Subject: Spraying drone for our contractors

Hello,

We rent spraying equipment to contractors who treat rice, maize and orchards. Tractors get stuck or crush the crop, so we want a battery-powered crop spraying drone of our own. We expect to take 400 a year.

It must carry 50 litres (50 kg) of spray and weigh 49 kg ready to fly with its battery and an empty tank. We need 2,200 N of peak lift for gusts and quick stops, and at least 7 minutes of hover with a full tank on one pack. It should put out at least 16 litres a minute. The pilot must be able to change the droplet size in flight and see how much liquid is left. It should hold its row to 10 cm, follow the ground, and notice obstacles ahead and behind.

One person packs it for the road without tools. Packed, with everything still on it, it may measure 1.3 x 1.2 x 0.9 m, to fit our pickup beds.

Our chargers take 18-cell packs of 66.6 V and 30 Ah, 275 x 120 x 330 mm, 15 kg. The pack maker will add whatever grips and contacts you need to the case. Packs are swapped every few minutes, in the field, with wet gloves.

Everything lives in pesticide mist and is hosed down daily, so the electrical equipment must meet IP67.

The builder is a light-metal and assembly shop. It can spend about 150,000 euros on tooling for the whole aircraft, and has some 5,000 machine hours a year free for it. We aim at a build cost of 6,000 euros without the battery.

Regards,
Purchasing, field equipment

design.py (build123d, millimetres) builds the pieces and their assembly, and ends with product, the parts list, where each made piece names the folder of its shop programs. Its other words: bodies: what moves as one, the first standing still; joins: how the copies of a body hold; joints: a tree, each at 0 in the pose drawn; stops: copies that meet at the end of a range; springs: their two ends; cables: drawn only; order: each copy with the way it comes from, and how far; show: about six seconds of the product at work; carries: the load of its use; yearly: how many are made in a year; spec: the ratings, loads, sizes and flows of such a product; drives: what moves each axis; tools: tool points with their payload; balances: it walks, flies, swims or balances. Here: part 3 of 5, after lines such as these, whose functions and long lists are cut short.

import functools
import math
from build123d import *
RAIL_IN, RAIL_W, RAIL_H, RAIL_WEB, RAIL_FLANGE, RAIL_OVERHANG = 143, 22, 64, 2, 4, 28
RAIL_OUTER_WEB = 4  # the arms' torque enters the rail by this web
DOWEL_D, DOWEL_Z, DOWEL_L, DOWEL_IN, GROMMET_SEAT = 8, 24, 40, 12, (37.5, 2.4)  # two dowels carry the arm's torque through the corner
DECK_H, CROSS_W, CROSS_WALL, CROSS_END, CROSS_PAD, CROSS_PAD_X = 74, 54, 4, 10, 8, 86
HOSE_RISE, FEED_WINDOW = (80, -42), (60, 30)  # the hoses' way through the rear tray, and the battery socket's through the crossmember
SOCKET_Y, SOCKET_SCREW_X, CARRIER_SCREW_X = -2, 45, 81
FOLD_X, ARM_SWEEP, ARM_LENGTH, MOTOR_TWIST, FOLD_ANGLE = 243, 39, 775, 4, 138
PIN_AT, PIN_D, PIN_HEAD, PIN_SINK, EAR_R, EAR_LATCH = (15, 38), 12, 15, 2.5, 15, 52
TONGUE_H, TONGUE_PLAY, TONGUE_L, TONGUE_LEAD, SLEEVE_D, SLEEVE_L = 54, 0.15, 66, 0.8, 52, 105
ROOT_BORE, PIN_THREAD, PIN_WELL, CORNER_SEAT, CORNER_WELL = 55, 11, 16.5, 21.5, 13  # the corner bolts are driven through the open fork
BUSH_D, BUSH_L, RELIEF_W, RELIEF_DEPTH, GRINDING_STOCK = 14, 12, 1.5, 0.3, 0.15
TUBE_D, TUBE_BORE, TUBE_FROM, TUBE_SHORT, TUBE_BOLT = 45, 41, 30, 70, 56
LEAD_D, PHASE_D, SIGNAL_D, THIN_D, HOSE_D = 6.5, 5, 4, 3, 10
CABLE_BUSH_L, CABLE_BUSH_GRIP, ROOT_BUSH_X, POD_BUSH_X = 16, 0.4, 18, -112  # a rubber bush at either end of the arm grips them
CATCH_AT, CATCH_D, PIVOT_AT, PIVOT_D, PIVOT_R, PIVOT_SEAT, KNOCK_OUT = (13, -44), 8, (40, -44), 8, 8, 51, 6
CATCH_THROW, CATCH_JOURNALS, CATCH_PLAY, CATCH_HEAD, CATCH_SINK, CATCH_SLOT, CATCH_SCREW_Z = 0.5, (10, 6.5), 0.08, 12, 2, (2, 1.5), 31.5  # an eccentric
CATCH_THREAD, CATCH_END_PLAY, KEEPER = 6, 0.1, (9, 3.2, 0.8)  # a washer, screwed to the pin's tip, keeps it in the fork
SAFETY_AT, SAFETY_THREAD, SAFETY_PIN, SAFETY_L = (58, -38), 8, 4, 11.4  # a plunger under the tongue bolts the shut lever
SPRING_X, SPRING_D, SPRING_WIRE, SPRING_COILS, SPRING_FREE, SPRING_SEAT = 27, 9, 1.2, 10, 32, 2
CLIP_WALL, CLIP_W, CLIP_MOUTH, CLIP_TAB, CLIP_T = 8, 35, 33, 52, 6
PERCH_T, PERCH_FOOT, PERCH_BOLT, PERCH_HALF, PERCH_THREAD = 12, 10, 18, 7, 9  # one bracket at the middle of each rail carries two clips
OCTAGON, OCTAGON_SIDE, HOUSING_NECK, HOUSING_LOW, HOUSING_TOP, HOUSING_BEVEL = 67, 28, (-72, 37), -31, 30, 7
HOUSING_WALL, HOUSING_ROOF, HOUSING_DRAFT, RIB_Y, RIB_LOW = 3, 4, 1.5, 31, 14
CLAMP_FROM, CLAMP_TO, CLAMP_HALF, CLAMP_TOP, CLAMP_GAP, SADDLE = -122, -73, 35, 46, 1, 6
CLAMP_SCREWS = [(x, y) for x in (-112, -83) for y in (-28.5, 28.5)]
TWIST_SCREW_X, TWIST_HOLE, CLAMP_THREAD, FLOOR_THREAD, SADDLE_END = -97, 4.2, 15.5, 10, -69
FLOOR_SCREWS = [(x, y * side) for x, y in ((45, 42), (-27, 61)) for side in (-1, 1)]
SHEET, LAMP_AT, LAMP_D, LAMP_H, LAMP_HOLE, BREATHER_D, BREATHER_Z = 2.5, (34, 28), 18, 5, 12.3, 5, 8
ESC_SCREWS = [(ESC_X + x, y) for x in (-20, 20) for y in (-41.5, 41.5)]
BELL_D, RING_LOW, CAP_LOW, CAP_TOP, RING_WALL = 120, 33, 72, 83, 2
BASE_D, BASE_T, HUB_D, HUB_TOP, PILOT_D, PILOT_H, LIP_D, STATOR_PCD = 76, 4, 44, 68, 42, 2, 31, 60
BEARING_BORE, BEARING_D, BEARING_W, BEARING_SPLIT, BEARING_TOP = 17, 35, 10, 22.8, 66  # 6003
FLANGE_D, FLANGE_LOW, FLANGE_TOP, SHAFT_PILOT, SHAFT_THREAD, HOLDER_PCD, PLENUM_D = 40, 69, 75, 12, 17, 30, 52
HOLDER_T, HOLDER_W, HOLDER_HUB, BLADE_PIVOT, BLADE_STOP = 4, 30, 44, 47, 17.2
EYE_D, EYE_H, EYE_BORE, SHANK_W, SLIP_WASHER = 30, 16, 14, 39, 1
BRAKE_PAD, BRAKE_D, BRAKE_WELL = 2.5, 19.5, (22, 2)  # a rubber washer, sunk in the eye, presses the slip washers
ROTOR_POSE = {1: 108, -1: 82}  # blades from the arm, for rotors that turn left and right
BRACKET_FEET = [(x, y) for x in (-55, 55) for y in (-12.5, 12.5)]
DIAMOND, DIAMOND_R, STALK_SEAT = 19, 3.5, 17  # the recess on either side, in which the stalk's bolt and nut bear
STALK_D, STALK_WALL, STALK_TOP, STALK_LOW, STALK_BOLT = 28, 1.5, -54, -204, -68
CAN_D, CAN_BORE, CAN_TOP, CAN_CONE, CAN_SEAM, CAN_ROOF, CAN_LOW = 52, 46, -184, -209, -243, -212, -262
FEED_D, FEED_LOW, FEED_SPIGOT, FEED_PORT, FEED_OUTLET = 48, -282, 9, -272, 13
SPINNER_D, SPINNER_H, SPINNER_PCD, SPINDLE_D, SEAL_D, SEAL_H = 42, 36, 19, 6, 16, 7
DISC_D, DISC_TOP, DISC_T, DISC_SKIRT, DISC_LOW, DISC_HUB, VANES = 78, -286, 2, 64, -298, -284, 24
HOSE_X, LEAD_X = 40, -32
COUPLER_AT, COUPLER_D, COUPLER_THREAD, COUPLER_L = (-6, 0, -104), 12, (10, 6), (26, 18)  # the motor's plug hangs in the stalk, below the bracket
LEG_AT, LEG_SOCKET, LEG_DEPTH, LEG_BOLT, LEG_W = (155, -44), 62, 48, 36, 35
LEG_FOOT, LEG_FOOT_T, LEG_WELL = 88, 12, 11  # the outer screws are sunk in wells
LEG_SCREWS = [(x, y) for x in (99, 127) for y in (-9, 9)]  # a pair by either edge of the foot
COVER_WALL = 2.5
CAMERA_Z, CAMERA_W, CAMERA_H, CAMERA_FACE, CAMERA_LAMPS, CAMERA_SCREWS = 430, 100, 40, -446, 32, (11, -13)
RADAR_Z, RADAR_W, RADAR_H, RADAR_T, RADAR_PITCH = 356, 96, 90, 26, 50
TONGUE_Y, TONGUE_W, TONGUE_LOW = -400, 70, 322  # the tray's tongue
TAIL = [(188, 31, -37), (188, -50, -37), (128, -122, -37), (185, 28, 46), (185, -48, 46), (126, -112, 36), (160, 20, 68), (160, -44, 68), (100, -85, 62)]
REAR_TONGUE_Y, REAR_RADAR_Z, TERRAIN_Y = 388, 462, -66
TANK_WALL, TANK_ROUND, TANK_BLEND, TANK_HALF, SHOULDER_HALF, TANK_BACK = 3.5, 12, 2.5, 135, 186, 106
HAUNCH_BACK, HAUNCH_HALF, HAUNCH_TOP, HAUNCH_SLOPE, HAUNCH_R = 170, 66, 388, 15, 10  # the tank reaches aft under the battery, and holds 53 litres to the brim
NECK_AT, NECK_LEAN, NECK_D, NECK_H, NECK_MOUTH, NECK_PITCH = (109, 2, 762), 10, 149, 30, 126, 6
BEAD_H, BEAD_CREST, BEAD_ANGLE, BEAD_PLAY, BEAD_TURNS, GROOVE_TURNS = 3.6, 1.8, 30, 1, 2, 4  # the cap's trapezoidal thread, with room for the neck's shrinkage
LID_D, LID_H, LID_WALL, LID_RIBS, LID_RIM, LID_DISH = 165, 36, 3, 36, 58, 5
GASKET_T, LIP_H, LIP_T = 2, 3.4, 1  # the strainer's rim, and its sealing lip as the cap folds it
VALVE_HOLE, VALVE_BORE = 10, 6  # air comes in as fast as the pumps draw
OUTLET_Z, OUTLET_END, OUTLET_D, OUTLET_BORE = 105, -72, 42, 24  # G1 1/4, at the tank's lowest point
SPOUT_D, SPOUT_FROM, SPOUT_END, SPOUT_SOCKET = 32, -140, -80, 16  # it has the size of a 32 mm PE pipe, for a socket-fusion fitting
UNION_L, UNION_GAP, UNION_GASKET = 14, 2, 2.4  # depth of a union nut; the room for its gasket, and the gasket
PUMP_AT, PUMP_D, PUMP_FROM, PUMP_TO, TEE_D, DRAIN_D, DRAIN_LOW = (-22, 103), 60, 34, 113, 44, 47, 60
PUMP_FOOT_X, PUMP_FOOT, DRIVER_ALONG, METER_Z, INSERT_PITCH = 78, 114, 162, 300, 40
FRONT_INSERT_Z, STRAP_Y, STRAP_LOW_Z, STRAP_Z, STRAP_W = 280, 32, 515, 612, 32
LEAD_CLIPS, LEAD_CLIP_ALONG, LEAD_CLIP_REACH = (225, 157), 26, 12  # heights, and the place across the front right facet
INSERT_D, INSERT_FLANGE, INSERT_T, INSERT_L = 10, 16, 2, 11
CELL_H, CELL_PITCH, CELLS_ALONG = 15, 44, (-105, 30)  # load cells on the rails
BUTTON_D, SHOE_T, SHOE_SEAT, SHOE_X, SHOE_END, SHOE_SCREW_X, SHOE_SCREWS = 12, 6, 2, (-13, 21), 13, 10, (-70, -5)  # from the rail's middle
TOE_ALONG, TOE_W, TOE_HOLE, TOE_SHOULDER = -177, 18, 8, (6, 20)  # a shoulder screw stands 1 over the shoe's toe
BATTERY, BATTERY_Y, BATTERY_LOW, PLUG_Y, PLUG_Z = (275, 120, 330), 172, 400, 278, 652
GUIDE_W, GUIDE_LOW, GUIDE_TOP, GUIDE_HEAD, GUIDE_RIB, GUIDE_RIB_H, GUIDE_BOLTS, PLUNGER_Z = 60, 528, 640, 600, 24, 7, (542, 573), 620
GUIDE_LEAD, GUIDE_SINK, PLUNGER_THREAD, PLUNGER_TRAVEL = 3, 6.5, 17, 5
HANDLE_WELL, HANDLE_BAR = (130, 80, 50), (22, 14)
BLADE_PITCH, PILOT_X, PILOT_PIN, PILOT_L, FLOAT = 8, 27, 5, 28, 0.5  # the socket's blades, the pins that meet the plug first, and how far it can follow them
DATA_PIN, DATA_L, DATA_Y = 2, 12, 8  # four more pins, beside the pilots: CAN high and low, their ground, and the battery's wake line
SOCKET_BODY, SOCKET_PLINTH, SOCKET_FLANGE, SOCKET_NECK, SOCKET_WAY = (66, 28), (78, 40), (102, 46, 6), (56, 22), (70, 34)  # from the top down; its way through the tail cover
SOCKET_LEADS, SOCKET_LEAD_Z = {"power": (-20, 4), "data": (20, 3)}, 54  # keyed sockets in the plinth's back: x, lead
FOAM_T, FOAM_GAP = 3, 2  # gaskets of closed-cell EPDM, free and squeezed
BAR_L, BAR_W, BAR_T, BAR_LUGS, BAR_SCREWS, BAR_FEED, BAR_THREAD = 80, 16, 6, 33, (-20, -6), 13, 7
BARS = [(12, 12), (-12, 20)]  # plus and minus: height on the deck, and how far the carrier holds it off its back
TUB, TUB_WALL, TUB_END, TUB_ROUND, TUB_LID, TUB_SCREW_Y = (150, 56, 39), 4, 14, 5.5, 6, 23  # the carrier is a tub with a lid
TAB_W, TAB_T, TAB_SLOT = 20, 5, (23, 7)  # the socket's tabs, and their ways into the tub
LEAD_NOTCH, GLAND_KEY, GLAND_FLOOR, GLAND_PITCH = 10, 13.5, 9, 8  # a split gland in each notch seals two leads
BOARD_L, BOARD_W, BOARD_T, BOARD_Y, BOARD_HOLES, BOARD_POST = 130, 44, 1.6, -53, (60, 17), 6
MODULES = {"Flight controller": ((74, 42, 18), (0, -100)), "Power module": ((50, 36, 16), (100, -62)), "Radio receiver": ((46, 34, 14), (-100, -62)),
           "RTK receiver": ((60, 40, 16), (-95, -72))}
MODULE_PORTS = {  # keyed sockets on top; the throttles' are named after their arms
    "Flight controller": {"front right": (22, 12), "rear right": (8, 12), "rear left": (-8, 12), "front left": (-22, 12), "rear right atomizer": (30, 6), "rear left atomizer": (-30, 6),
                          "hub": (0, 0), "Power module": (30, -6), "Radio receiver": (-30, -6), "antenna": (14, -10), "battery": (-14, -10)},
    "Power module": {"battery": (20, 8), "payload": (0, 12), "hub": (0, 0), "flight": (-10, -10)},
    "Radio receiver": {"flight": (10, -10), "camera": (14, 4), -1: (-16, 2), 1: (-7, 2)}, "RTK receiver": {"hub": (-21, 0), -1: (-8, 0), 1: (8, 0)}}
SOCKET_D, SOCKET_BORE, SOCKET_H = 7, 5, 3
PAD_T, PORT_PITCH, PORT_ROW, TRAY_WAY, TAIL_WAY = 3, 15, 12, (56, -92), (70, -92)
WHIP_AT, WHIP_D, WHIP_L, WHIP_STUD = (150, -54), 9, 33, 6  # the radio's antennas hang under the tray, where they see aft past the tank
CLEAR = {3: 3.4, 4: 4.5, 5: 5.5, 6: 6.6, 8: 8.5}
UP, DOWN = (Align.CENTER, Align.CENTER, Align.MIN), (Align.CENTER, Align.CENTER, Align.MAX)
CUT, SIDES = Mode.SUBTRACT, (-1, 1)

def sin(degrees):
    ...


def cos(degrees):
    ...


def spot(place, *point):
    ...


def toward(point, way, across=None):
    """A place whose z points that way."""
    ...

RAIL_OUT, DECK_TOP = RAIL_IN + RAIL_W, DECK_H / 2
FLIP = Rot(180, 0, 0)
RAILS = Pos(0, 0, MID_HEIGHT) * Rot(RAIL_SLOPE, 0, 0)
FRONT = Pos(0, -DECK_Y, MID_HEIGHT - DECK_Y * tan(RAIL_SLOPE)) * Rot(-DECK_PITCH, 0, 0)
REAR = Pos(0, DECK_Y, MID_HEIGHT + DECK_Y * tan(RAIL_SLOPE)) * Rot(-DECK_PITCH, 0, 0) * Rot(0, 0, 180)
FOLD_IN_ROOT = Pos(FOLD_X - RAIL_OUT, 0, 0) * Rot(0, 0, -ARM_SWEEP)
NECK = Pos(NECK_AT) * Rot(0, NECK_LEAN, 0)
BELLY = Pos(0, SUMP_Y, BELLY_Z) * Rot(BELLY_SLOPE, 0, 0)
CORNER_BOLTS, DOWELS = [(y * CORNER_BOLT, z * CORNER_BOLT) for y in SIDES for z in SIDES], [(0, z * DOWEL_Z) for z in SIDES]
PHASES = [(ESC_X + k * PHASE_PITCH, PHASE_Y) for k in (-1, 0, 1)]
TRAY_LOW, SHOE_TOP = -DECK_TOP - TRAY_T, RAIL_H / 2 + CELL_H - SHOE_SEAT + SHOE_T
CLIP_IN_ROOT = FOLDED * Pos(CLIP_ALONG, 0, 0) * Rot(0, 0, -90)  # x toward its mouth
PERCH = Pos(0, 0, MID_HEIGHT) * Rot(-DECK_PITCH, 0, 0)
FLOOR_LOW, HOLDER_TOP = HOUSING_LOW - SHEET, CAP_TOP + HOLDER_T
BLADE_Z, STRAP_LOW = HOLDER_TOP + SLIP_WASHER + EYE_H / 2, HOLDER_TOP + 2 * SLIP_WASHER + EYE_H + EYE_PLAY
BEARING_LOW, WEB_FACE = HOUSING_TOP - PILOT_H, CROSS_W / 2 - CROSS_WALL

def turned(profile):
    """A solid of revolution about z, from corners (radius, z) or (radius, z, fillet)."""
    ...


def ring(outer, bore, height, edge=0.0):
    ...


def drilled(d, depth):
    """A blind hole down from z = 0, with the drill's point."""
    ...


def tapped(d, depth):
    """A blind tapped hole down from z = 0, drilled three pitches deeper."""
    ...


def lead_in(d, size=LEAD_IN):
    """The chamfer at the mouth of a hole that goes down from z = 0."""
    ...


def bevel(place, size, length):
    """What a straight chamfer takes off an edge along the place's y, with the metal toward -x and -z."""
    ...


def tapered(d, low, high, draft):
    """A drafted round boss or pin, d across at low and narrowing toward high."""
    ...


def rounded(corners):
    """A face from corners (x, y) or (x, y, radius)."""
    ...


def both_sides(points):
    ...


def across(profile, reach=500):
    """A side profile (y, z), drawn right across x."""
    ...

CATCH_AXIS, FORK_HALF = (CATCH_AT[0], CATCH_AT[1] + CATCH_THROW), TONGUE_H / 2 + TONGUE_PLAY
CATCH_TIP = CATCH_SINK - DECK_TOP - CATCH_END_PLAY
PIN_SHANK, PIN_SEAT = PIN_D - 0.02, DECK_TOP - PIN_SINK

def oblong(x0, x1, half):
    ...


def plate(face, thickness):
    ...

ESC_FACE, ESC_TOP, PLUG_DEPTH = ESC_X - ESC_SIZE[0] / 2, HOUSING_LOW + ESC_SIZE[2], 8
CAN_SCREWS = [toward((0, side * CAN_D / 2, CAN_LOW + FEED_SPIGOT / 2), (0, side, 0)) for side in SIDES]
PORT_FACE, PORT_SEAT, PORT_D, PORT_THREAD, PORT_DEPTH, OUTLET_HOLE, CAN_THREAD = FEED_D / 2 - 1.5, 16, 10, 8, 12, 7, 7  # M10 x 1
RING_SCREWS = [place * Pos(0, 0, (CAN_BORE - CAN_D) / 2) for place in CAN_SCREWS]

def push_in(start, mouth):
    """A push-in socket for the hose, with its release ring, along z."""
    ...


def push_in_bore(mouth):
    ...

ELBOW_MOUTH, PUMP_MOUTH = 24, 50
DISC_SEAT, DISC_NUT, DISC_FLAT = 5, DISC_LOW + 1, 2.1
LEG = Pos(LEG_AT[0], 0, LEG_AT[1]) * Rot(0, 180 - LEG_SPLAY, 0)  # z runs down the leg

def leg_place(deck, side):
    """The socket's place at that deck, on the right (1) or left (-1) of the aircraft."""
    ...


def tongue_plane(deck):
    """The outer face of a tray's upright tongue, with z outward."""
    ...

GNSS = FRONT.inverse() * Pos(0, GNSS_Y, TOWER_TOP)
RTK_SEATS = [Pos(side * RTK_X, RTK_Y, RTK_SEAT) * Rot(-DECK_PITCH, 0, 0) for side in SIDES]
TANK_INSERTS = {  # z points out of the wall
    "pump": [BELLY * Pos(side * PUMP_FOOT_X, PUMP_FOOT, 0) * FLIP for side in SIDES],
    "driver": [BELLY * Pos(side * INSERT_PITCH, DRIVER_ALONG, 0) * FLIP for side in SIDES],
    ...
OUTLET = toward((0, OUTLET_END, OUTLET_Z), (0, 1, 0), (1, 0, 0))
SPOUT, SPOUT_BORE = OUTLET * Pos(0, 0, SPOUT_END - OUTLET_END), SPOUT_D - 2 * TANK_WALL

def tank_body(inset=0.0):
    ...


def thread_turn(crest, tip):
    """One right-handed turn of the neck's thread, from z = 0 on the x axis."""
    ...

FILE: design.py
@functools.cache
def tank_skin():
    with BuildPart() as part:
        add(tank_body())
        bead = Rot(0, 0, 180) * thread_turn(NECK_D / 2 + BEAD_H, BEAD_CREST)  # its lower flank draws the cap onto the gasket
        add([NECK * Pos(0, 0, (k + 1.5) * NECK_PITCH - BEAD_PLAY / 2) * bead for k in range(BEAD_TURNS)], clean=False)
    return part.part


def make_tank():
    with BuildPart() as part:
        add(tank_skin())
        add(tank_body(TANK_WALL), mode=CUT)
        for places, d in (([NECK * Pos(0, 0, NECK_H)], NECK_MOUTH), ([SPOUT], SPOUT_BORE), (sum(TANK_INSERTS.values(), []), INSERT_D)):
            with Locations(places):
                Cylinder(d / 2, 3 * TANK_WALL, mode=CUT)
    return part.part


def make_tank_insert():
    return turned([(0, 2 - INSERT_L), (2.5, 2 - INSERT_L), (2.5, INSERT_T), (INSERT_FLANGE / 2, INSERT_T), (INSERT_FLANGE / 2, 0), (INSERT_D / 2, 0), (INSERT_D / 2, -INSERT_L), (0, -INSERT_L)])


def make_outlet_fitting():
    """Fused over the tank's spout; its end face takes the union's gasket."""
    bore, seat, end = OUTLET_BORE / 2, SPOUT_END - OUTLET_END, -UNION_GAP
    return turned([(bore, seat), (SPOUT_D / 2, seat), (SPOUT_D / 2, seat - SPOUT_SOCKET + 1), (SPOUT_D / 2 + 1, seat - SPOUT_SOCKET), (OUTLET_D / 2, seat - SPOUT_SOCKET),
                   (OUTLET_D / 2, end - 1), (OUTLET_D / 2 - 1, end), (bore, end)])


LID_BORE, GROOVE_D, GROOVE_TIP = NECK_D + 2 * BEAD_PLAY, NECK_D + 2 * (BEAD_H + BEAD_PLAY), round(BEAD_CREST + BEAD_PLAY / 2, 1)


@functools.cache
def cap_moulding():
    r, top, under, dish = LID_D / 2 - 1, LID_H, LID_H - LID_WALL, LID_H - LID_DISH
    with BuildPart() as part:  # a raised rim round a dished middle, which has the vent
        add(turned([(LID_BORE / 2 + 0.3, 0), (r, 0), (r - 0.6, top, 3), (LID_RIM, top, 2), (LID_RIM - 4, dish, 2), (VALVE_HOLE / 2, dish), (VALVE_HOLE / 2, dish - LID_WALL),
                    (LID_RIM - 2.5, dish - LID_WALL, 4), (LID_RIM + 1.5, under, 1), (LID_BORE / 2, under, 1)]))
        with PolarLocations(r - 0.8, LID_RIBS):
            add(tapered(3.6, 0, dish, 1))
        with BuildSketch(Plane.XY.offset(dish)):
            with PolarLocations(LID_RIM / 2, 2):
                SlotOverall(44, 2.4)
        extrude(amount=LID_DISH, taper=2)
    return part.part


def make_filler_cap():
    with BuildPart() as part:
        add(cap_moulding())
        for k in range(-1, GROOVE_TURNS):
            add(Pos(0, 0, k * NECK_PITCH) * thread_turn(GROOVE_D / 2, GROOVE_TIP), mode=CUT, clean=False)
    return part.part


def make_vent_valve():
    """A duckbill that snaps into the cap: air comes in, and nothing slops out."""
    r, top = VALVE_HOLE / 2, LID_WALL
    with BuildPart() as part:
        add(turned([(0, top + 1.5), (r + 1.5, top + 1.5, 0.6), (r + 1.5, top), (r, top), (r, 0), (r + 0.8, 0), (r - 1, -2.5), (r - 1, -13), (0, -13)]))
        add(across([(-8, 8), (-8, -2.5), (1 - r, -3), (-0.8, -13), (0.8, -13), (r - 1, -3), (8, -2.5), (8, 8)]), mode=Mode.INTERSECT)
        add(turned([(0, top + 2), (VALVE_BORE / 2, top + 2), (VALVE_BORE / 2, -3), (0, -11)]), mode=CUT)
    return part.part


def make_strainer():
    """Basket that hangs in the neck; the lip on its rubber rim stands 4 high, and the cap folds it down with about 80 N."""
    r, rim = NECK_MOUTH / 2 - 1, NECK_D / 2 - 5
    lip = [(r + 2, GASKET_T), (r + 4.5, LIP_H), (r + 4.5 + LIP_T, LIP_H), (r + 2.8 + LIP_T, GASKET_T)]
    return turned([(r - 1, GASKET_T), *lip, (rim, GASKET_T), (rim, 0), (r, 0), (r - 16, -90), (0, -90), (0, -89), (r - 17, -89)])


PUMP_UNION = PUMP_FROM - 4 - UNION_GAP
FLUTES, FLUTE_W, FLUTE_DEPTH, WEB_T, WEB_DEPTH = 16, 4, 1, 1.2, 1.5


def flutes(diameter, low, length):
    """The grip grooves round a union nut or a lid."""
    with BuildPart() as part:
        with Locations((0, 0, low)):
            with PolarLocations(diameter / 2, FLUTES):
                Box(2 * FLUTE_DEPTH, FLUTE_W, length, align=UP)
    return part.part


def webbed(bands, spokes, first=0):
    """The hollows between a lid's ring and spoke ribs, down from z = 0."""
    with BuildPart() as part:
        with BuildSketch():
            for outer, inner in bands:
                Circle(outer / 2)
                Circle(inner / 2, mode=CUT)
            with PolarLocations(0, spokes, first):
                Rectangle(bands[0][0], WEB_T, align=(Align.MIN, Align.CENTER), mode=CUT)
        extrude(amount=-WEB_DEPTH)
    return part.part

def make_filter_tee():
    """In the aircraft's coordinates: union nut on the tank's outlet, two on the pumps, filter bowl below, whose drain cap empties the tank."""
    y, z = PUMP_AT
    with BuildPart() as part:
        with Locations((0, y, DRAIN_LOW)):
            Cylinder(TEE_D / 2 - 3, OUTLET_Z + 20 - DRAIN_LOW, align=UP)
            with BuildSketch(Plane((0, y, DRAIN_LOW))):
                Circle(DRAIN_D / 2)
            extrude(amount=16)
            add(flutes(DRAIN_D, 0, 16), mode=CUT)
            add(FLIP * webbed([(34, 18), (16, 2)], 8), mode=CUT)
        with Locations(OUTLET):
            add(turned([(0, -UNION_L), (OUTLET_D / 2 + 4, -UNION_L), (OUTLET_D / 2 + 4, 5), (16, 5), (15, y - OUTLET_END), (0, y - OUTLET_END)]))
            add(flutes(OUTLET_D + 8, -UNION_L, UNION_L + 5), mode=CUT)
        with Locations([toward((0, y, z), (side, 0, 0)) for side in SIDES]):
            add(turned([(0, 0), (16, 0), (16, 22), (TEE_D / 2 + 3, 22), (TEE_D / 2 + 3, PUMP_FROM + 10), (0, PUMP_FROM + 10)]))
            add(flutes(TEE_D + 6, 22, PUMP_FROM - 12), mode=CUT)
        with Locations([toward((0, y, z), (side, 0, 0)) for side in SIDES]):
            add(turned([(0, 0), (10, 0), (10, PUMP_UNION), (OUTLET_D / 2, PUMP_UNION), (OUTLET_D / 2, PUMP_FROM + 11), (0, PUMP_FROM + 11)]), mode=CUT)
        with Locations(OUTLET):
            add(turned([(0, -15), (OUTLET_D / 2, -15), (OUTLET_D / 2, 0), (OUTLET_BORE / 2, 0), (OUTLET_BORE / 2, y - OUTLET_END), (0, y - OUTLET_END)]), mode=CUT)
        with Locations((0, y, DRAIN_LOW + 4)):
            Cylinder(TEE_D / 2 - 6, OUTLET_Z + 13 - DRAIN_LOW, align=UP, mode=CUT)
    return part.part


PUMP_OUT = 58  # the outlet's place along the pump


def pump_place(side):
    return toward((0, *PUMP_AT), (side, 0, 0), (0, 1, 0))


def pump_body(side):
    foot = pump_place(side).inverse() * TANK_INSERTS["pump"][side > 0] * Pos(0, 0, INSERT_T)
    with BuildPart() as part:
        add(turned([(0, PUMP_FROM - 4), (OUTLET_D / 2, PUMP_FROM - 4), (OUTLET_D / 2, PUMP_FROM + 12), (PUMP_D / 2, PUMP_FROM + 12), (PUMP_D / 2, PUMP_TO - 4), (PUMP_D / 2 - 4, PUMP_TO), (0, PUMP_TO)]))
        with Locations([(0, 0, z) for z in range(PUMP_OUT + 16, PUMP_TO - 6, 5)]):
            add(ring(PUMP_D + 2, PUMP_D - 4, 2), mode=CUT)
        with Locations(foot):
            with Locations((0, 24, 0)):
                Box(16, 64, 4, align=UP)
            with Locations((0, 48, 0)):
                Box(16, 16, 30, align=UP)
            Cylinder(CLEAR[5] / 2, 8, mode=CUT)
        with Locations(toward((0, 0, PUMP_OUT), (1, 0, 0))):
            add(push_in(0, PUMP_MOUTH))
            add(push_in_bore(PUMP_MOUTH), mode=CUT)
        add(turned([(0, 0), (10, 0), (10, PUMP_OUT - 7), (24, PUMP_OUT - 7), (24, PUMP_OUT + 7), (14, PUMP_OUT + 7), (14, PUMP_TO - 12), (3.05, PUMP_TO - 12), (3.05, PUMP_TO - 4), (0, PUMP_TO - 4)]), mode=CUT)
    return part.part


def make_pump_impeller():
    with BuildPart() as part:
        add(turned([(0, PUMP_OUT + 3), (22, PUMP_OUT + 3), (22, PUMP_OUT + 6), (13, PUMP_OUT + 6), (13, PUMP_TO - 12.1), (3, PUMP_TO - 12.1), (3, PUMP_TO - 5), (0, PUMP_TO - 5)]))
        with Locations((0, 0, PUMP_OUT + 3)):
            with PolarLocations(14, 6):
                Box(15, 2, 9, rotation=(0, 0, 25), align=DOWN)
    return part.part


METER_PORTS, METER_HALF, METER_OFF = 18, 56, 16


def make_flow_meter():
    with BuildPart() as part:
        with BuildSketch():
            RectangleRounded(2 * INSERT_PITCH + 16, 40, 6)
            with Locations(both_sides([(INSERT_PITCH, 0)])):
                Circle(CLEAR[5] / 2, mode=CUT)
        extrude(amount=4)
        with Locations(both_sides([(METER_PORTS - 1, 0, 4)])):
            Cylinder(16, 28, align=UP)
            add(flutes(32, 23, 5), mode=CUT)
        for side in SIDES:
            with Locations((side * (METER_PORTS - 1), 0, 32)):
                add(webbed([(27, 21), (19, 7)], 3, 90 - 90 * side), mode=CUT)
        with Locations([toward((side * METER_PORTS, 0, METER_OFF), (0, end, 0)) for side in SIDES for end in SIDES]):
            add(push_in(0, METER_HALF))
            add(push_in_bore(METER_HALF), mode=CUT)
    return part.part


def eared_box(ear, screw_d, height):
    with BuildPart() as part:
        with BuildSketch():
            SlotCenterToCenter(2 * ear, 16)
            with Locations(both_sides([(ear, 0)])):
                Circle(CLEAR[screw_d] / 2, mode=CUT)
        extrude(amount=4)
        with BuildSketch():
            RectangleRounded(2 * ear - 16, 48, 5)
        extrude(amount=height)
        with Locations((0, 0, height)):
            with GridLocations(2 * ear - 26, 38, 2, 2):  # the lid's screws
                add(Pos(0, 0, -1.5) * ring(6, 5, 1.5), mode=CUT)
                Box(3, 0.8, 2, mode=CUT)
                Box(0.8, 3, 2, mode=CUT)
    return part.part


STRAP_T, STRAP_PLAY, STRAP_ENDS, STRAP_SLOT, STRAP_JOG = 3, 1.5, 13, (10, 9.5), 28  # the jog lies this far above the lower bolt


def strap_path():
    """The strap's inner face, as (outward, up) from its lower bolt."""
    return SHOULDER_HALF + INSERT_T + STRAP_PLAY - RAIL_OUT, STRAP_Z - STRAP_LOW_Z


def make_tank_strap():
    out, top = strap_path()
    with BuildPart() as part:
        extrude(Plane.XZ * rounded([(0, -STRAP_ENDS), (STRAP_T, -STRAP_ENDS), (STRAP_T, STRAP_JOG - STRAP_T, STRAP_T), (out + STRAP_T, STRAP_JOG - STRAP_T, 2 * STRAP_T), (out + STRAP_T, top + STRAP_ENDS), (out, top + STRAP_ENDS),
                                    (out, STRAP_JOG, STRAP_T), (0, STRAP_JOG, 2 * STRAP_T)]), STRAP_W / 2, both=True)
        with BuildSketch(Plane.YZ):
            Circle(CLEAR[5] / 2)
            with Locations((0, top)):
                SlotOverall(*STRAP_SLOT, rotation=90)  # the tank is weighed freely, but can't lift out of its seats
        extrude(amount=2 * out, mode=CUT)
    return part.part


def make_load_cell():
    with BuildPart() as part:
        with BuildSketch():
            RectangleRounded(RAIL_W - 2, CELL_PITCH + 12, 3)
            with Locations([(0, end * CELL_PITCH / 2) for end in SIDES]):
                Circle(CLEAR[4] / 2, mode=CUT)
        extrude(amount=4)
        Box(RAIL_W - 2, CELL_PITCH - 12, CELL_H - 3, align=UP)
        Cylinder(BUTTON_D / 2, CELL_H, align=UP)
    return part.part


SHOE_Y, SHOE_L = sum(CELLS_ALONG) / 2, CELLS_ALONG[1] - CELLS_ALONG[0] + 2 * SHOE_END
SHOE_SEATS, SHOE_HOLES = [(0, y - SHOE_Y) for y in CELLS_ALONG], [(SHOE_SCREW_X, y - SHOE_Y) for y in SHOE_SCREWS]
BUTTON_SEAT, FLANGE_SEAT = BUTTON_D + 1, INSERT_FLANGE + 0.5


SHOE_TOES = [(0, end * (SHOE_Y - TOE_ALONG)) for end in SIDES]  # alike at both ends, so that one shoe serves either side


def shoe_outline():
    with BuildSketch() as sketch:
        add(rounded([(x, y, 5) for x, y in oblong(*SHOE_X, SHOE_L / 2)]))
        SlotCenterToCenter(2 * SHOE_TOES[1][1], TOE_W, rotation=90)
        with Locations(SHOE_TOES):
            Circle(TOE_HOLE / 2, mode=CUT)
    return sketch.face()


def make_tank_shoe():
    """It spreads two load cells' push over the tank's shoulder, which lies on z = 0."""
    with BuildPart() as part:
        extrude(shoe_outline(), -SHOE_T)
        with Locations(SHOE_HOLES):
            CounterBoreHole(CLEAR[5] / 2, FLANGE_SEAT / 2, INSERT_T)
        with Locations([(x, y, -SHOE_T) for x, y in SHOE_SEATS]):
            Cylinder(BUTTON_SEAT / 2, SHOE_SEAT, align=UP, mode=CUT)
    return part.part


def make_lead_clip():
    """A P-clip; the lead runs along x."""
    with BuildPart() as part:
        with BuildSketch(Plane.YZ):
            Rectangle(LEAD_CLIP_REACH, 2, align=(Align.MAX, Align.MIN))
            Rectangle(6, 2, align=(Align.MIN, Align.MIN))
            with Locations((-LEAD_CLIP_REACH, 1.2)):
                Circle(3)
                Circle(2, mode=CUT)
        extrude(amount=5, both=True)
        Hole(CLEAR[5] / 2)
    return part.part


# ---------------------------------------------------------------- battery and electrics

GUIDE_FACE = BATTERY[0] / 2 + 1
PLUNGER_SEAT = GUIDE_FACE - GUIDE_RIB_H + PLUNGER_THREAD


def funnel(width, depth, flare):
    """The mouth of a slot that goes up from z = 0."""
    return Solid.make_loft([Wire.make_polygon([(x, y, z) for x, y in oblong(-width / 2 - more, width / 2 + more, depth / 2 + more)]) for z, more in ((0, flare), (2 * flare, 0))])


def make_battery():
    width, depth, height = BATTERY
    with BuildPart() as part:
        with Locations((0, 0, BATTERY_LOW)):
            Box(width, depth, height, align=UP)
        fillet(part.edges().filter_by(Axis.Z), 14)
        chamfer(part.faces().sort_by(Axis.Z)[0].edges(), 4)
        top = BATTERY_LOW + height
        with Locations((0, 0, top)):  # carrying handle: the fingers pass under its bar
            Box(*HANDLE_WELL, align=DOWN, mode=CUT)
            Box(HANDLE_WELL[0], *HANDLE_BAR, align=DOWN)
        with Locations((0, depth / 2 - 5, PLUG_Z)):  # head with the plug
            Box(90, PLUG_Y - BATTERY_Y - depth / 2 + 27, top - PLUG_Z - 10, align=(Align.CENTER, Align.MIN, Align.MIN))
        with Locations((0, PLUG_Y - BATTERY_Y, PLUG_Z)):
            with GridLocations(BLADE_PITCH, 0, 6, 1):
                Box(2, 17, 22, align=UP, mode=CUT)
                add(funnel(2, 17, 1), mode=CUT)
            with Locations([Pos(side * PILOT_X, 0) * FLIP for side in SIDES]):
                add([drilled(PILOT_PIN + 0.1, PILOT_L), lead_in(PILOT_PIN + 0.1, 1)], mode=CUT)
            with Locations([Pos(x * PILOT_X, y * DATA_Y) * FLIP for x in SIDES for y in SIDES]):
                add([drilled(DATA_PIN + 0.1, DATA_L), lead_in(DATA_PIN + 0.1)], mode=CUT)
        with Locations([(side * GUIDE_FACE, 0, GUIDE_TOP) for side in SIDES]):
            Box(2 * GUIDE_RIB_H + 1, GUIDE_RIB + 1, height, align=DOWN, mode=CUT)
        with Locations([(side * GUIDE_FACE, 0, BATTERY_LOW) for side in SIDES]):
            add(funnel(2 * GUIDE_RIB_H + 1, GUIDE_RIB + 1, 2 * GUIDE_LEAD), mode=CUT)
        with Locations([toward((side * GUIDE_FACE, 0, PLUNGER_Z), (-side, 0, 0)) for side in SIDES]):
            Cylinder(2.7, GUIDE_RIB_H + PLUNGER_TRAVEL + 2, align=UP, mode=CUT)
    return part.part


def make_battery_guide():
    """x points away from the battery; the origin lies in the guide's face, on the floor."""
    back = RAIL_IN - GUIDE_FACE
    with BuildPart() as part:
        with Locations((0, 0, GUIDE_LOW)):
            Box(back, GUIDE_W, GUIDE_TOP - GUIDE_LOW, align=(Align.MIN, Align.CENTER, Align.MIN))
            Box(GUIDE_RIB_H, GUIDE_RIB, GUIDE_TOP - GUIDE_LOW, align=(Align.MAX, Align.CENTER, Align.MIN))
        with Locations((0, 0, GUIDE_HEAD)):
            Box(PLUNGER_SEAT - GUIDE_FACE, GUIDE_W, GUIDE_TOP - GUIDE_HEAD, align=(Align.MIN, Align.CENTER, Align.MIN))
        chamfer(part.edges().filter_by(Axis.X).group_by(Axis.Z)[-1].group_by(Axis.X)[0], GUIDE_LEAD)
        add(bevel(toward((-GUIDE_RIB_H, 0, GUIDE_TOP), (0, 0, 1), (-1, 0, 0)), GUIDE_LEAD, GUIDE_W), mode=CUT)
        with Locations([toward((-GUIDE_RIB_H, 0, z), (-1, 0, 0)) for z in GUIDE_BOLTS]):
            CounterBoreHole(CLEAR[5] / 2, 5, GUIDE_SINK, PLUNGER_THREAD)
        with Locations(toward((-GUIDE_RIB_H, 0, PLUNGER_Z), (-1, 0, 0))):
            Hole(5, PLUNGER_THREAD)  # M10 x 1
    return part.part


BATTERY_KNOB, SAFETY_KNOB = [(6.5, 6.3), (7, 14), (10.5, 18.5), (10, 22), (6, 25.5), (0, 26.3)], [(4.5, 3.3), (4.5, 6), (7, 7.5), (7, 10), (5, 11.5), (0, 12)]
PLUG = REAR.inverse() * Pos(0, PLUG_Y, PLUG_Z)
SHOULDER_D, CARRIER_SHOULDER = 5.5, 6  # of a DIN 923 M4
FLOAT_HOLE, SOCKET_SHOULDER, TUB_SHOULDER = SHOULDER_D + 2 * FLOAT, FOAM_GAP + SOCKET_FLANGE[2], FOAM_GAP + TUB_LID
TUB_TOP, PLINTH_TOP = TUB[1] / 2, TAIL[6][2] - COVER_WALL - FOAM_GAP  # on the deck
WEB = toward((0, WEB_FACE - FLOAT, 0), (0, -1, 0), (1, 0, 0))  # just off the crossmember's web, y up
FEEDS = [(feed * BAR_FEED, y, off + BAR_T) for (y, off), feed in zip(BARS, SIDES)]  # where the socket's tabs lie on the bars


SOCKET_SCREWS = both_sides([(SOCKET_SCREW_X, 0)])


def socket_tabs():
    """In the carrier's coordinates."""
    return [Solid.make_box(TAB_W, TUB_TOP + FOAM_GAP - y + BAR_W / 2, TAB_T, Plane((x - TAB_W / 2, y - BAR_W / 2, z))) for x, y, z in FEEDS]


def socket_lead(use):
    return toward((SOCKET_LEADS[use][0], SOCKET_Y - SOCKET_PLINTH[1] / 2, SOCKET_LEAD_Z), (0, -1, 0))


def make_battery_socket():
    """Its two copper tabs leave an insulating neck straight into the tub, and are bolted to the bus bars there.
    Socket and bus float as one on four shoulder screws, and follow the plug; the guides carry the battery."""
    low, face = DECK_TOP + FOAM_GAP, PLUG * Pos(0, 0, -1)
    with BuildPart() as part:
        for size, start, end in ((SOCKET_NECK, TUB_TOP + FOAM_GAP, low), (SOCKET_FLANGE, low, low + SOCKET_FLANGE[2]), (SOCKET_PLINTH, low, PLINTH_TOP), (SOCKET_BODY, low, PLUG.position.Z + 5)):
            with BuildSketch(Plane((0, SOCKET_Y, start))):
                RectangleRounded(*size[:2], 4)
            extrude(amount=end - start)
        split(bisect_by=Plane(face), keep=Keep.BOTTOM)
        with BuildSketch(face):  # the lip that seals on the battery's head
            RectangleRounded(SOCKET_BODY[0] - 1, SOCKET_BODY[1] - 1, 3.5)
            RectangleRounded(SOCKET_BODY[0] - 4, SOCKET_BODY[1] - 4, 2, mode=CUT)
        extrude(amount=1)
        with Locations(face):
            with GridLocations(BLADE_PITCH, 0, 6, 1):
                Box(2, 16, 21, align=UP)  # three blades a pole; the battery's contacts spring onto them
            with Locations(both_sides([(PILOT_X, 0)])):
                add(turned([(0, 0), (PILOT_PIN / 2, 0), (PILOT_PIN / 2, PILOT_L - 4), (1, PILOT_L), (0, PILOT_L)]))
            with GridLocations(2 * PILOT_X, 2 * DATA_Y, 2, 2):
                add(turned([(0, 0), (DATA_PIN / 2, 0), (DATA_PIN / 2, DATA_L, 0.7), (0, DATA_L)]))
        with Locations(at(Pos(0, SOCKET_Y, low), *SOCKET_SCREWS)):
            Cylinder(FLOAT_HOLE / 2, SOCKET_FLANGE[2], align=UP, mode=CUT)
        with Locations([socket_lead(use) for use in SOCKET_LEADS]):
            add(keyed(SOCKET_D, PLUG_DEPTH), mode=CUT)
        add([WEB * tab for tab in socket_tabs()])
        with Locations(at(WEB, *FEEDS)):
            Cylinder(CLEAR[8] / 2, TAB_T, align=UP, mode=CUT)
    return part.part


def gasket_outline(outer, inner, corners, screws=()):
    with BuildSketch() as sketch:
        RectangleRounded(*outer[:2], corners[0])
        RectangleRounded(*inner, corners[1], mode=CUT)
        for screw_at in screws:
            with Locations(screw_at):
                Circle(SHOULDER_D / 2, mode=CUT)
    return sketch.face()


def flange_gasket_outline():
    """Between socket and crossmember, round the window and round each screw."""
    return gasket_outline(SOCKET_FLANGE, FEED_WINDOW, (4, 6), SOCKET_SCREWS)


def make_flange_gasket():
    return plate(flange_gasket_outline(), FOAM_T)


def cover_gasket_outline():
    """It lies on the socket's plinth, and shuts the gap in the tail cover."""
    return gasket_outline(SOCKET_PLINTH, SOCKET_BODY, (4, 4))


def make_cover_gasket():
    return plate(cover_gasket_outline(), FOAM_T)


def tab_gasket_outline():
    """Between the socket's neck and the tub, close round each tab."""
    with BuildSketch() as sketch:
        RectangleRounded(*SOCKET_NECK, 4)
        with Locations([(x, spot(WEB, 0, 0, z + TAB_T / 2).Y - SOCKET_Y) for x, y, z in FEEDS]):
            Rectangle(TAB_W, TAB_T, mode=CUT)
    return sketch.face()


def make_tab_gasket():
    return plate(tab_gasket_outline(), FOAM_T)


CARRIER_L, CARRIER_EAR, TIP_ROOM = 2 * CARRIER_SCREW_X + 14, CARRIER_SHOULDER - 2 * FLOAT, (9, 3)
TUB_ROOM, END_WALL_X = (TUB[0] - 2 * TUB_END, TUB[1] - 2 * TUB_WALL), (TUB[0] - TUB_END) / 2
TUB_SCREWS, TUB_SCREW_HOLE = [(x * END_WALL_X, y * TUB_SCREW_Y) for x in SIDES for y in SIDES], SHOULDER_D + 0.3
NOTCHES = [(side * END_WALL_X, y) for y, off in BARS for side in SIDES]


def bar_holes():
    """Along the bar: place, diameter, and whether it is tapped."""
    return [(-BAR_LUGS, 6, True), (BAR_FEED, 8, True), (BAR_LUGS, 6, True)] + [(x, CLEAR[4], False) for x in BAR_SCREWS]


def tub_rooms():
    """Each bar's room, as its outline and the height of its floor: the minus bar lies on a step."""
    x, y = TUB_ROOM[0] / 2, TUB_ROOM[1] / 2
    return [(rounded([(a, b, TUB_ROUND) for a, b in ((-x, low), (x, low), (x, y), (-x, y))]), off) for low, (_, off) in zip((0, -y), BARS)]


def tab_slots():
    """On the outside of the tub's top wall."""
    return [Plane((x, TUB_TOP, z + TAB_T / 2), (1, 0, 0), (0, 1, 0)) * rounded([(a, b, 2.6) for a, b in oblong(-TAB_SLOT[0] / 2, TAB_SLOT[0] / 2, TAB_SLOT[1] / 2)]) for x, y, z in FEEDS]


def notch_outline(more=0.0):
    """It is wider in the middle of the wall, which keeps the gland in."""
    with BuildSketch() as sketch:
        Circle(GLAND_KEY / 2 + more)
        Rectangle(TUB_END, LEAD_NOTCH + 2 * more)
    return sketch.face()


def make_bus_carrier():
    """No hole goes through its back: live screws end in the laminate."""
    with BuildPart() as part:
        Box(CARRIER_L, TUB[1], CARRIER_EAR, align=UP)
        Box(*TUB, align=UP)
        for room, off in tub_rooms():
            extrude(Pos(0, 0, off) * room, TUB[2], mode=CUT)
        for x, y in NOTCHES:
            extrude(Pos(x, y, GLAND_FLOOR) * notch_outline(), TUB[2], dir=(0, 0, 1), mode=CUT)
            with Locations((math.copysign(TUB_ROOM[0] / 2, x), y, GLAND_FLOOR)):
                Cylinder(LEAD_NOTCH / 2, TUB[2], align=UP, mode=CUT)  # the notch runs out round in the floor
        extrude(tab_slots(), -TUB_WALL, mode=CUT)
        for (y, off), feed in zip(BARS, SIDES):
            for x, d, is_tapped in bar_holes():
                with Locations((feed * x, y, off)):
                    add(drilled(*TIP_ROOM) if is_tapped else tapped(4, BAR_THREAD), mode=CUT)
        with Locations(lifted(TUB_SCREWS, TUB[2])):
            add(tapped(4, BAR_THREAD), mode=CUT)
        with Locations(both_sides([(CARRIER_SCREW_X, 0)])):
            Hole(FLOAT_HOLE / 2, CARRIER_EAR)
    return part.part


def make_lead_gland():
    """About its middle. It is slit to its holes, so that a lead comes out with its lug; turned over, it suits the other bar."""
    with BuildPart() as part:
        extrude(notch_outline(0.2), (TUB[2] - GLAND_FLOOR) / 2, both=True)
        with Locations([toward((0, 0, z), (1, 0, 0)) for z in (0, -GLAND_PITCH)]):
            Cylinder(LEAD_D / 2, 2 * TUB_END, mode=CUT)
    return part.part


def lid_gasket_outline():
    return gasket_outline(TUB, TUB_ROOM, (1, TUB_ROUND), TUB_SCREWS)


def make_lid_gasket():
    return plate(lid_gasket_outline(), FOAM_T)


def make_bus_lid():
    """Its screws' shoulders set the gasket's squeeze."""
    with BuildPart() as part:
        Box(*TUB[:2], TUB_LID, align=UP)
        with Locations(TUB_SCREWS):
            Hole(TUB_SCREW_HOLE / 2)
    return part.part


def bar_outline():
    with BuildSketch() as sketch:
        RectangleRounded(BAR_L, BAR_W, 2)
    return sketch.face()


def make_bus_bar():
    with BuildPart() as part:
        extrude(bar_outline(), BAR_T)
        for x, d, _ in bar_holes():
            with Locations((x, 0)):
                Hole(d / 2)
    return part.part


LUG_T, LUG_END = 2, 20.5


def lug(width, barrel):
    """A ring terminal for M6: the palm lies on z = 0 and the wire leaves along x."""
    with BuildPart() as part:
        with BuildSketch():
            with Locations((3, 0)):
                SlotCenterToCenter(6, width)
        extrude(amount=LUG_T)
        with Locations(toward((9, 0, barrel / 2), (1, 0, 0))):
            add(turned([(0, 0), (barrel / 2, 0), (barrel / 2, LUG_END - 9), (barrel / 2 - 1, LUG_END - 9), (barrel / 2 - 1, 2.5), (0, 2.5)]))
        Hole(3.2)
    return part.part


def keyed(bore, depth):
    """The room for a round plug with a flat, down from z = 0."""
    with BuildPart() as part:
        Cylinder(bore / 2, depth, align=DOWN)
        split(bisect_by=Plane.YZ.offset(-0.42 * bore))
    return part.part


def module(name):
    size = MODULES[name][0]
    with BuildPart() as part:
        Box(*size, align=UP)
        fillet(part.edges().filter_by(Axis.Z), 3)
        chamfer(part.faces().sort_by(Axis.Z)[-1].edges(), 1)
        with Locations((0, 0, size[2])):
            with GridLocations(5, 0, int(size[0] / 5) - 3, 1):
                Box(2.5, size[1] - 12, 3, mode=CUT)
        with Locations(lifted(MODULE_PORTS[name].values(), size[2] + SOCKET_H)):
            Cylinder(SOCKET_D / 2, 2 * SOCKET_H, align=DOWN)
            add(keyed(SOCKET_BORE, SOCKET_H), mode=CUT)
    return part.part


def pad_outline():
    with BuildSketch() as sketch:
        RectangleRounded(*MODULES["Flight controller"][0][:2], 3)
    return sketch.face()


def make_damping_pad():
    return plate(pad_outline(), PAD_T)


def make_hub_board():
    with BuildPart() as part:
        Box(BOARD_L, BOARD_W, BOARD_T, align=UP)
        with GridLocations(2 * BOARD_HOLES[0], 2 * BOARD_HOLES[1], 2, 2):
            Hole(1.6)
    return part.part


def make_radar():
    with BuildPart() as part:
        with BuildSketch():
            RectangleRounded(RADAR_W + 4, RADAR_H, 9)
        extrude(amount=RADAR_T)
        chamfer(part.faces().sort_by(Axis.Z)[-1].edges(), 3)
        with Locations((0, 0, RADAR_T)):
            with GridLocations(RADAR_W - 16, RADAR_H - 20, 2, 2):
                Cylinder(3, 4, mode=CUT)  # the case's screws
        with GridLocations(RADAR_PITCH, RADAR_PITCH, 2, 2):
            Cylinder(2, 8, align=UP, mode=CUT)
        add(FLIP * keyed(SOCKET_D + 2, PLUG_DEPTH), mode=CUT)
    return part.part


CAMERA_T = TONGUE_Y - CAMERA_FACE


def make_camera():
    with BuildPart() as part:
        with BuildSketch():
            SlotOverall(CAMERA_W, CAMERA_H)
        extrude(amount=CAMERA_T)
        chamfer(part.faces().sort_by(Axis.Z)[-1].edges(), 1.5)
        with Locations(both_sides([(CAMERA_LAMPS, 0, CAMERA_T)])):
            Cone(11, 14, 4, align=DOWN, mode=CUT)
        with Locations((0, 0, CAMERA_T)):
            add(turned([(0, -1.5), (4, -2.5), (7, 0), (0, 0)]), mode=CUT)
        with Locations(both_sides([(*CAMERA_SCREWS, CAMERA_T)])):
            CounterBoreHole(CLEAR[3] / 2, 3, 9)
        add(FLIP * keyed(SOCKET_D + 2, PLUG_DEPTH), mode=CUT)
    return part.part


def make_camera_lamp():
    return turned([(0, 0), (10.5, 0), (10.5, 2), (7, 3.6), (0, 4.4)])


def antenna(d, height):
    """Puck or helix antenna on a hollow M12 stud."""
    return turned([(2.5, -10), (6, -10), (6, 0), (d / 2 + 2, 0), (d / 2 + 2, 3), (d / 2, 6), (d / 2 - 0.5, height - 1.5), (d / 2 - 2, height), (0, height), (0, 0), (2.5, 0)])


def make_radio_antenna():
    """A quarter-wave stub; the tray is its ground plane."""
    return turned([(0, 8), (WHIP_STUD / 2, 8), (WHIP_STUD / 2, 0), (WHIP_D / 2, 0), (WHIP_D / 2 - 1, -WHIP_L, 2), (0, -WHIP_L)])


# ---------------------------------------------------------------- where every copy stands


class Arm:
    """One corner of the aircraft. hand is -1 where root and sleeve are turned over; spin is 1 for a rotor that turns left."""

    def __init__(self, name, deck, side):
        self.name, self.deck, self.side = name, deck, side
        self.hand = self.spin = side if deck is FRONT else -side
        self.root = deck * Rot(0, 90 - 90 * self.hand, 0) * Pos(RAIL_OUT, 0, 0)
        self.fold = self.root * FOLD_IN_ROOT
        self.motor = self.fold * Pos(ARM_LENGTH, 0, 0) * Rot(90 - 90 * self.hand + side * MOTOR_TWIST, 0, 0)
        self.root_bush = self.root * toward((ROOT_BUSH_X, 0, 0), (self.hand, 0, 0), (0, 1, 0))
        self.pod_bush = self.motor * toward((POD_BUSH_X, 0, 0), (self.hand, 0, 0), (0, 0, -1))
        self.clip = self.root * CLIP_IN_ROOT * Rot(90 + 90 * side, 0, 0)
        self.rotor = self.motor * Rot(0, 0, ROTOR_POSE[self.spin])
        self.blades = [self.rotor * Rot(0, 0, turn) * Pos(BLADE_PIVOT, 0, 0) for turn in (0, 180)]

    def upright(self, x, y, z=0.0):
        """A place on the fold whose z points up."""
        return self.fold * Pos(x, y, 0) * Rot(90 - 90 * self.hand, 0, 0) * Pos(0, 0, z)


ARMS = [Arm("front right", FRONT, 1), Arm("front left", FRONT, -1), Arm("rear left", REAR, -1), Arm("rear right", REAR, 1)]
SPRAYERS = ARMS[2:]
PLACES, OWNERS = {}, {}


def place(name, places, owner=None):
    PLACES.setdefault(name, []).extend(places)
    OWNERS.setdefault(name, []).extend([owner] * len(places))


def at(base, *points):
    return [base * Pos(*p) for p in points]


def under(base, *points):
    return [base * Pos(*p) * FLIP for p in points]


def circle(d, z, count=4, start=45):
    return [(d / 2 * cos(start + 360 * k / count), d / 2 * sin(start + 360 * k / count), z) for k in range(count)]


def lifted(points, z):
    return [(x, y, z) for x, y in points]

for arm in ARMS:
    motor, rotor, fold = arm.motor, arm.rotor, arm.fold
    for name, places in {
        "Arm root": [arm.root],
        "Rail spacer": [arm.root * toward((-RAIL_OUTER_WEB, y, z), (-1, 0, 0)) for y, z in CORNER_BOLTS],
        "Corner washer": [arm.root * toward((CORNER_SEAT, y, z), (1, 0, 0)) for y, z in CORNER_BOLTS],
        "Corner bolt": [arm.root * toward((CORNER_SEAT + 1.6, y, z), (1, 0, 0)) for y, z in CORNER_BOLTS],
        "Corner dowel": [arm.root * toward((DOWEL_IN, y, z), (-1, 0, 0)) for y, z in DOWELS],
        "Outer corner grommet": [arm.root * toward((0, 0, 0), (-1, 0, 0))],
        "Inner corner grommet": [arm.root * toward((-RAIL_W - CROSS_END, 0, 0), (1, 0, 0))],
        "Root bush": [arm.root_bush],
        "Ferrule bush": [arm.pod_bush],
        "Arm clip": [arm.clip],
        "Clip screw": at(arm.clip, (-CLIP_TAB, 0, CLIP_T / 2)),
        "Catch pin": at(fold, (*CATCH_AT, 0)),
        "Catch screw": [fold * toward((CATCH_AT[0] + (CATCH_JOURNALS[0] - CATCH_PLAY) / 2 + 10, CATCH_AXIS[1], CATCH_SCREW_Z), (1, 0, 0))],
        "Keeper washer": under(fold, (*CATCH_AXIS, CATCH_TIP)),
        "Keeper screw": under(fold, (*CATCH_AXIS, CATCH_TIP - KEEPER[2])),
        "Hinge pin": [arm.upright(*PIN_AT)],
        "Hinge washer": [arm.upright(*PIN_AT, -PIN_SEAT) * FLIP],
        "Hinge screw": [arm.upright(*PIN_AT, -PIN_SEAT - 1) * FLIP],
        "Arm sleeve": [fold],
        "Hinge bush": [fold * Pos(*PIN_AT) * turn * Pos(0, 0, TONGUE_H / 2 - 0.3 - BUSH_L) for turn in (Rot(), FLIP)],
        "Latch lever": [fold],
        "Latch pivot": at(fold, (*PIVOT_AT, TONGUE_H / 2 - PIVOT_SEAT)),
        "Safety catch body": [arm.upright(*SAFETY_AT, -TONGUE_H / 2) * FLIP],
        "Safety catch pin": [arm.upright(*SAFETY_AT, -TONGUE_H / 2) * FLIP],
        "Latch spring": [fold * toward((SPRING_X, SPRING_SEAT - SLEEVE_D / 2, 0), (0, -1, 0))],
        "Right arm tube" if arm.side > 0 else "Left arm tube": [motor],
        "Tube bolt": [fold * toward((TUBE_BOLT, 0, side * TONGUE_H / 2), (0, 0, side)) for side in SIDES],
        "Cable liner": [fold * Rot(0, 90, 0)],
        "Tube ferrule": [motor * toward((-TUBE_SHORT, 0, 0), (1, 0, 0), (0, 0, -1))],
        "Motor housing": [motor],
        "Clamp cap": [motor],
        "Clamp screw": at(motor, *lifted(CLAMP_SCREWS, CLAMP_TOP)),
        "Anti-twist screw": under(motor, (TWIST_SCREW_X, 0, FLOOR_LOW + 1)),
        "Rear floor" if arm in SPRAYERS else "Front floor": at(motor, (0, 0, FLOOR_LOW)),
        "Floor screw": under(motor, *lifted(FLOOR_SCREWS, FLOOR_LOW)),
        "Speed controller": [motor],
        "Controller screw": under(motor, *lifted(ESC_SCREWS, FLOOR_LOW)),
        "Status lamp": at(motor, (*LAMP_AT, FLOOR_LOW)),
        "Lamp nut": at(motor, (*LAMP_AT, HOUSING_LOW)),
        "Phase grommet": at(motor, *lifted(PHASES, HOUSING_TOP - HOUSING_ROOF)),
        "Motor base": [motor],
        "Motor stator": [motor],
        "Stator screw": under(motor, *circle(STATOR_PCD, HOUSING_TOP - HOUSING_ROOF)),
        "Bearing outer ring": at(motor, (0, 0, BEARING_TOP - BEARING_W), (0, 0, BEARING_LOW)),
        "Bearing inner ring": at(motor, (0, 0, BEARING_TOP - BEARING_W), (0, 0, BEARING_LOW)),
        "Bearing spacer": at(motor, (0, 0, BEARING_LOW + BEARING_W)),
        "Inner spacer": at(rotor, (0, 0, BEARING_LOW + BEARING_W)),
        "Motor shaft": [rotor],
        "Shaft washer": under(rotor, (0, 0, BEARING_LOW)),
        "Shaft screw": under(rotor, (0, 0, BEARING_LOW - 2)),
        "Bell cap": [rotor],
        "Magnet ring": [rotor],
        "Blade holder": at(rotor, (0, 0, CAP_TOP)),
        "Holder screw": at(rotor, *circle(HOLDER_PCD, HOLDER_TOP)),
        "Blade stop pin": [b * Pos(-BLADE_STOP, 0, CAP_TOP) for b in arm.blades],
        "Pivot sleeve": [b * Pos(0, 0, HOLDER_TOP) for b in arm.blades],
        "Lower blade washer": [b * Pos(0, 0, HOLDER_TOP) for b in arm.blades],
        "CCW blade" if arm.spin > 0 else "CW blade": [b * Pos(0, 0, BLADE_Z) for b in arm.blades],
        "Upper blade washer": [b * Pos(0, 0, STRAP_LOW - SLIP_WASHER) for b in arm.blades],
        "Blade pad": [b * Pos(0, 0, BLADE_Z + EYE_H / 2 - BRAKE_WELL[1]) for b in arm.blades],
        "Blade strap": at(rotor, (0, 0, STRAP_LOW)),
        "Pivot screw": [b * Pos(0, 0, STRAP_LOW + HOLDER_T) for b in arm.blades],
    }.items():
        place(name, places, arm)

for arm in SPRAYERS:
    motor = arm.motor
    for name, places in {
        "Atomizer bracket": [motor],
        "Bracket screw": at(motor, *lifted(BRACKET_FEET, HOUSING_LOW)),
        "Floor grommet": at(motor, (HOSE_X, 0, FLOOR_LOW)),
        "Atomizer socket": at(motor, COUPLER_AT),
        "Atomizer plug": at(motor, COUPLER_AT),
        "Stalk": [motor],
        "Stalk bolt": [motor * toward((0, arm.hand * STALK_SEAT, STALK_BOLT), (0, arm.hand, 0))],
        "Stalk nut": [motor * toward((0, -arm.hand * STALK_SEAT, STALK_BOLT), (0, -arm.hand, 0))],
        "Atomizer can": [motor],
        "Atomizer stator": at(motor, (0, 0, CAN_ROOF)),
        "Atomizer rotor": at(motor, (0, 0, CAN_ROOF)),
        "Atomizer motor screw": at(motor, *circle(SPINNER_PCD, CAN_ROOF + 4, start=0)),
        "Feed ring": [motor],
        "Spindle seal": at(motor, (0, 0, CAN_LOW + FEED_SPIGOT - SEAL_H - 1)),
        "Can screw": [motor * screw_place for screw_place in CAN_SCREWS],
        "Hose elbow": [motor * toward((PORT_FACE, 0, FEED_PORT), (1, 0, 0), (0, 0, 1))],
        "Disc hub": at(motor, (0, 0, DISC_TOP)),
        "Atomizer disc": at(motor, (0, 0, DISC_TOP)),
        "Disc nut": under(motor, (0, 0, DISC_NUT)),
    }.items():
        place(name, places, arm)

TANK = Location()
BAY = Pos(0, BATTERY_Y, 0)
FRONT_TONGUE, REAR_TONGUE = tongue_plane(FRONT), tongue_plane(REAR)
RADARS = [FRONT_TONGUE * Pos(0, RADAR_Z), REAR_TONGUE * Pos(0, REAR_RADAR_Z), REAR * Pos(0, TERRAIN_Y, TRAY_LOW) * FLIP]
BOARD = FRONT * Pos(0, BOARD_Y, BOARD_POST - DECK_TOP)
BOARD_CORNERS = [(x * BOARD_HOLES[0], y * BOARD_HOLES[1]) for x in SIDES for y in SIDES]
BUS = [REAR * WEB * Pos(0, y, off) * Rot(0, 0, 90 - 90 * feed) for (y, off), feed in zip(BARS, SIDES)]
WEIGH_BOX = FRONT * toward((0, CROSS_W / 2, 0), (0, 1, 0), (1, 0, 0))
DRIVER = BELLY * Pos(0, DRIVER_ALONG, -INSERT_T) * FLIP
METER = toward((0, HAUNCH_BACK + INSERT_T, METER_Z), (0, 1, 0), (1, 0, 0))
CAMERA = FRONT_TONGUE * Pos(0, CAMERA_Z)
ANTENNAS = [FRONT * GNSS, *[REAR * seat for seat in RTK_SEATS]]
MODULE_AT = {name: (REAR if name == "RTK receiver" else FRONT) * Pos(*where, PAD_T * (name == "Flight controller") - DECK_TOP) for name, (size, where) in MODULES.items()}

for side in (1, -1):
    rails, turn = RAILS * Pos(side * (RAIL_IN + RAIL_W / 2), 0, 0), Rot(0, 0, 90 - 90 * side)
    legs = [leg_place(deck, side) for deck in (FRONT, REAR)]
    guide, strap = BAY * turn * Pos(GUIDE_FACE, 0, 0), Pos(side * RAIL_OUT, STRAP_Y, STRAP_LOW_Z) * turn
    perch = PERCH * turn * Pos(RAIL_OUT, 0, 0)
    bolts = [strap, *at(perch, *[(0, 0, z * PERCH_BOLT) for z in SIDES])]
    word = "Right" if side > 0 else "Left"
    for name, places in {
        word + " rail": [rails],
        word + " skid": [Location()],
        "Leg socket": legs,
        "Leg screw": [leg * Pos(x, y, -DECK_TOP - LEG_FOOT_T) * FLIP for leg in legs for x, y in LEG_SCREWS],
        "Skid bolt": [leg * LEG * toward((0, LEG_W / 2, LEG_BOLT), (0, 1, 0)) for leg in legs],
        "Skid nut": [leg * LEG * toward((0, -LEG_W / 2, LEG_BOLT), (0, -1, 0)) for leg in legs],
        "Load cell": at(rails, *[(0, y, RAIL_H / 2) for y in CELLS_ALONG]),
        "Cell screw": at(rails, *[(0, y + end * CELL_PITCH / 2, RAIL_H / 2 + 4) for y in CELLS_ALONG for end in SIDES]),
        "Battery guide": [guide],
        "Rail spacer": [guide * toward((RAIL_OUT - RAIL_OUTER_WEB - GUIDE_FACE, 0, z), (-1, 0, 0)) for z in GUIDE_BOLTS]
        + [bolt * toward((-RAIL_OUTER_WEB, 0, 0), (-1, 0, 0)) for bolt in bolts],
        "Guide bolt": [guide * toward((GUIDE_SINK - GUIDE_RIB_H, 0, z), (-1, 0, 0)) for z in GUIDE_BOLTS],
        "Guide nut": [guide * toward((RAIL_OUT - GUIDE_FACE, 0, z), (1, 0, 0)) for z in GUIDE_BOLTS],
        "Battery latch body": [guide * toward((PLUNGER_SEAT - GUIDE_FACE, 0, PLUNGER_Z), (1, 0, 0))],
        "Battery latch pin": [guide * toward((PLUNGER_SEAT - GUIDE_FACE, 0, PLUNGER_Z), (1, 0, 0))],
        "Tank strap": [strap],
        "Clip bracket": [perch],
        "Rail bolt": [bolt * toward((-RAIL_W, 0, 0), (-1, 0, 0)) for bolt in bolts],
        "Strap nut": [strap * toward((STRAP_T, 0, 0), (1, 0, 0))],
        "Strap screw": at(TANK_INSERTS["strap"][side > 0], (0, 0, INSERT_T + STRAP_T + 2 * STRAP_PLAY)),
        "Tank shoe": [rails * Pos(0, SHOE_Y, SHOE_TOP) * turn],
        "Toe screw": at(rails, (0, TOE_ALONG, RAIL_H / 2 + TOE_SHOULDER[1])),
        word + " pump": [pump_place(side)],
        "Pump impeller": [pump_place(side)],
    }.items():
        place(name, places, side)
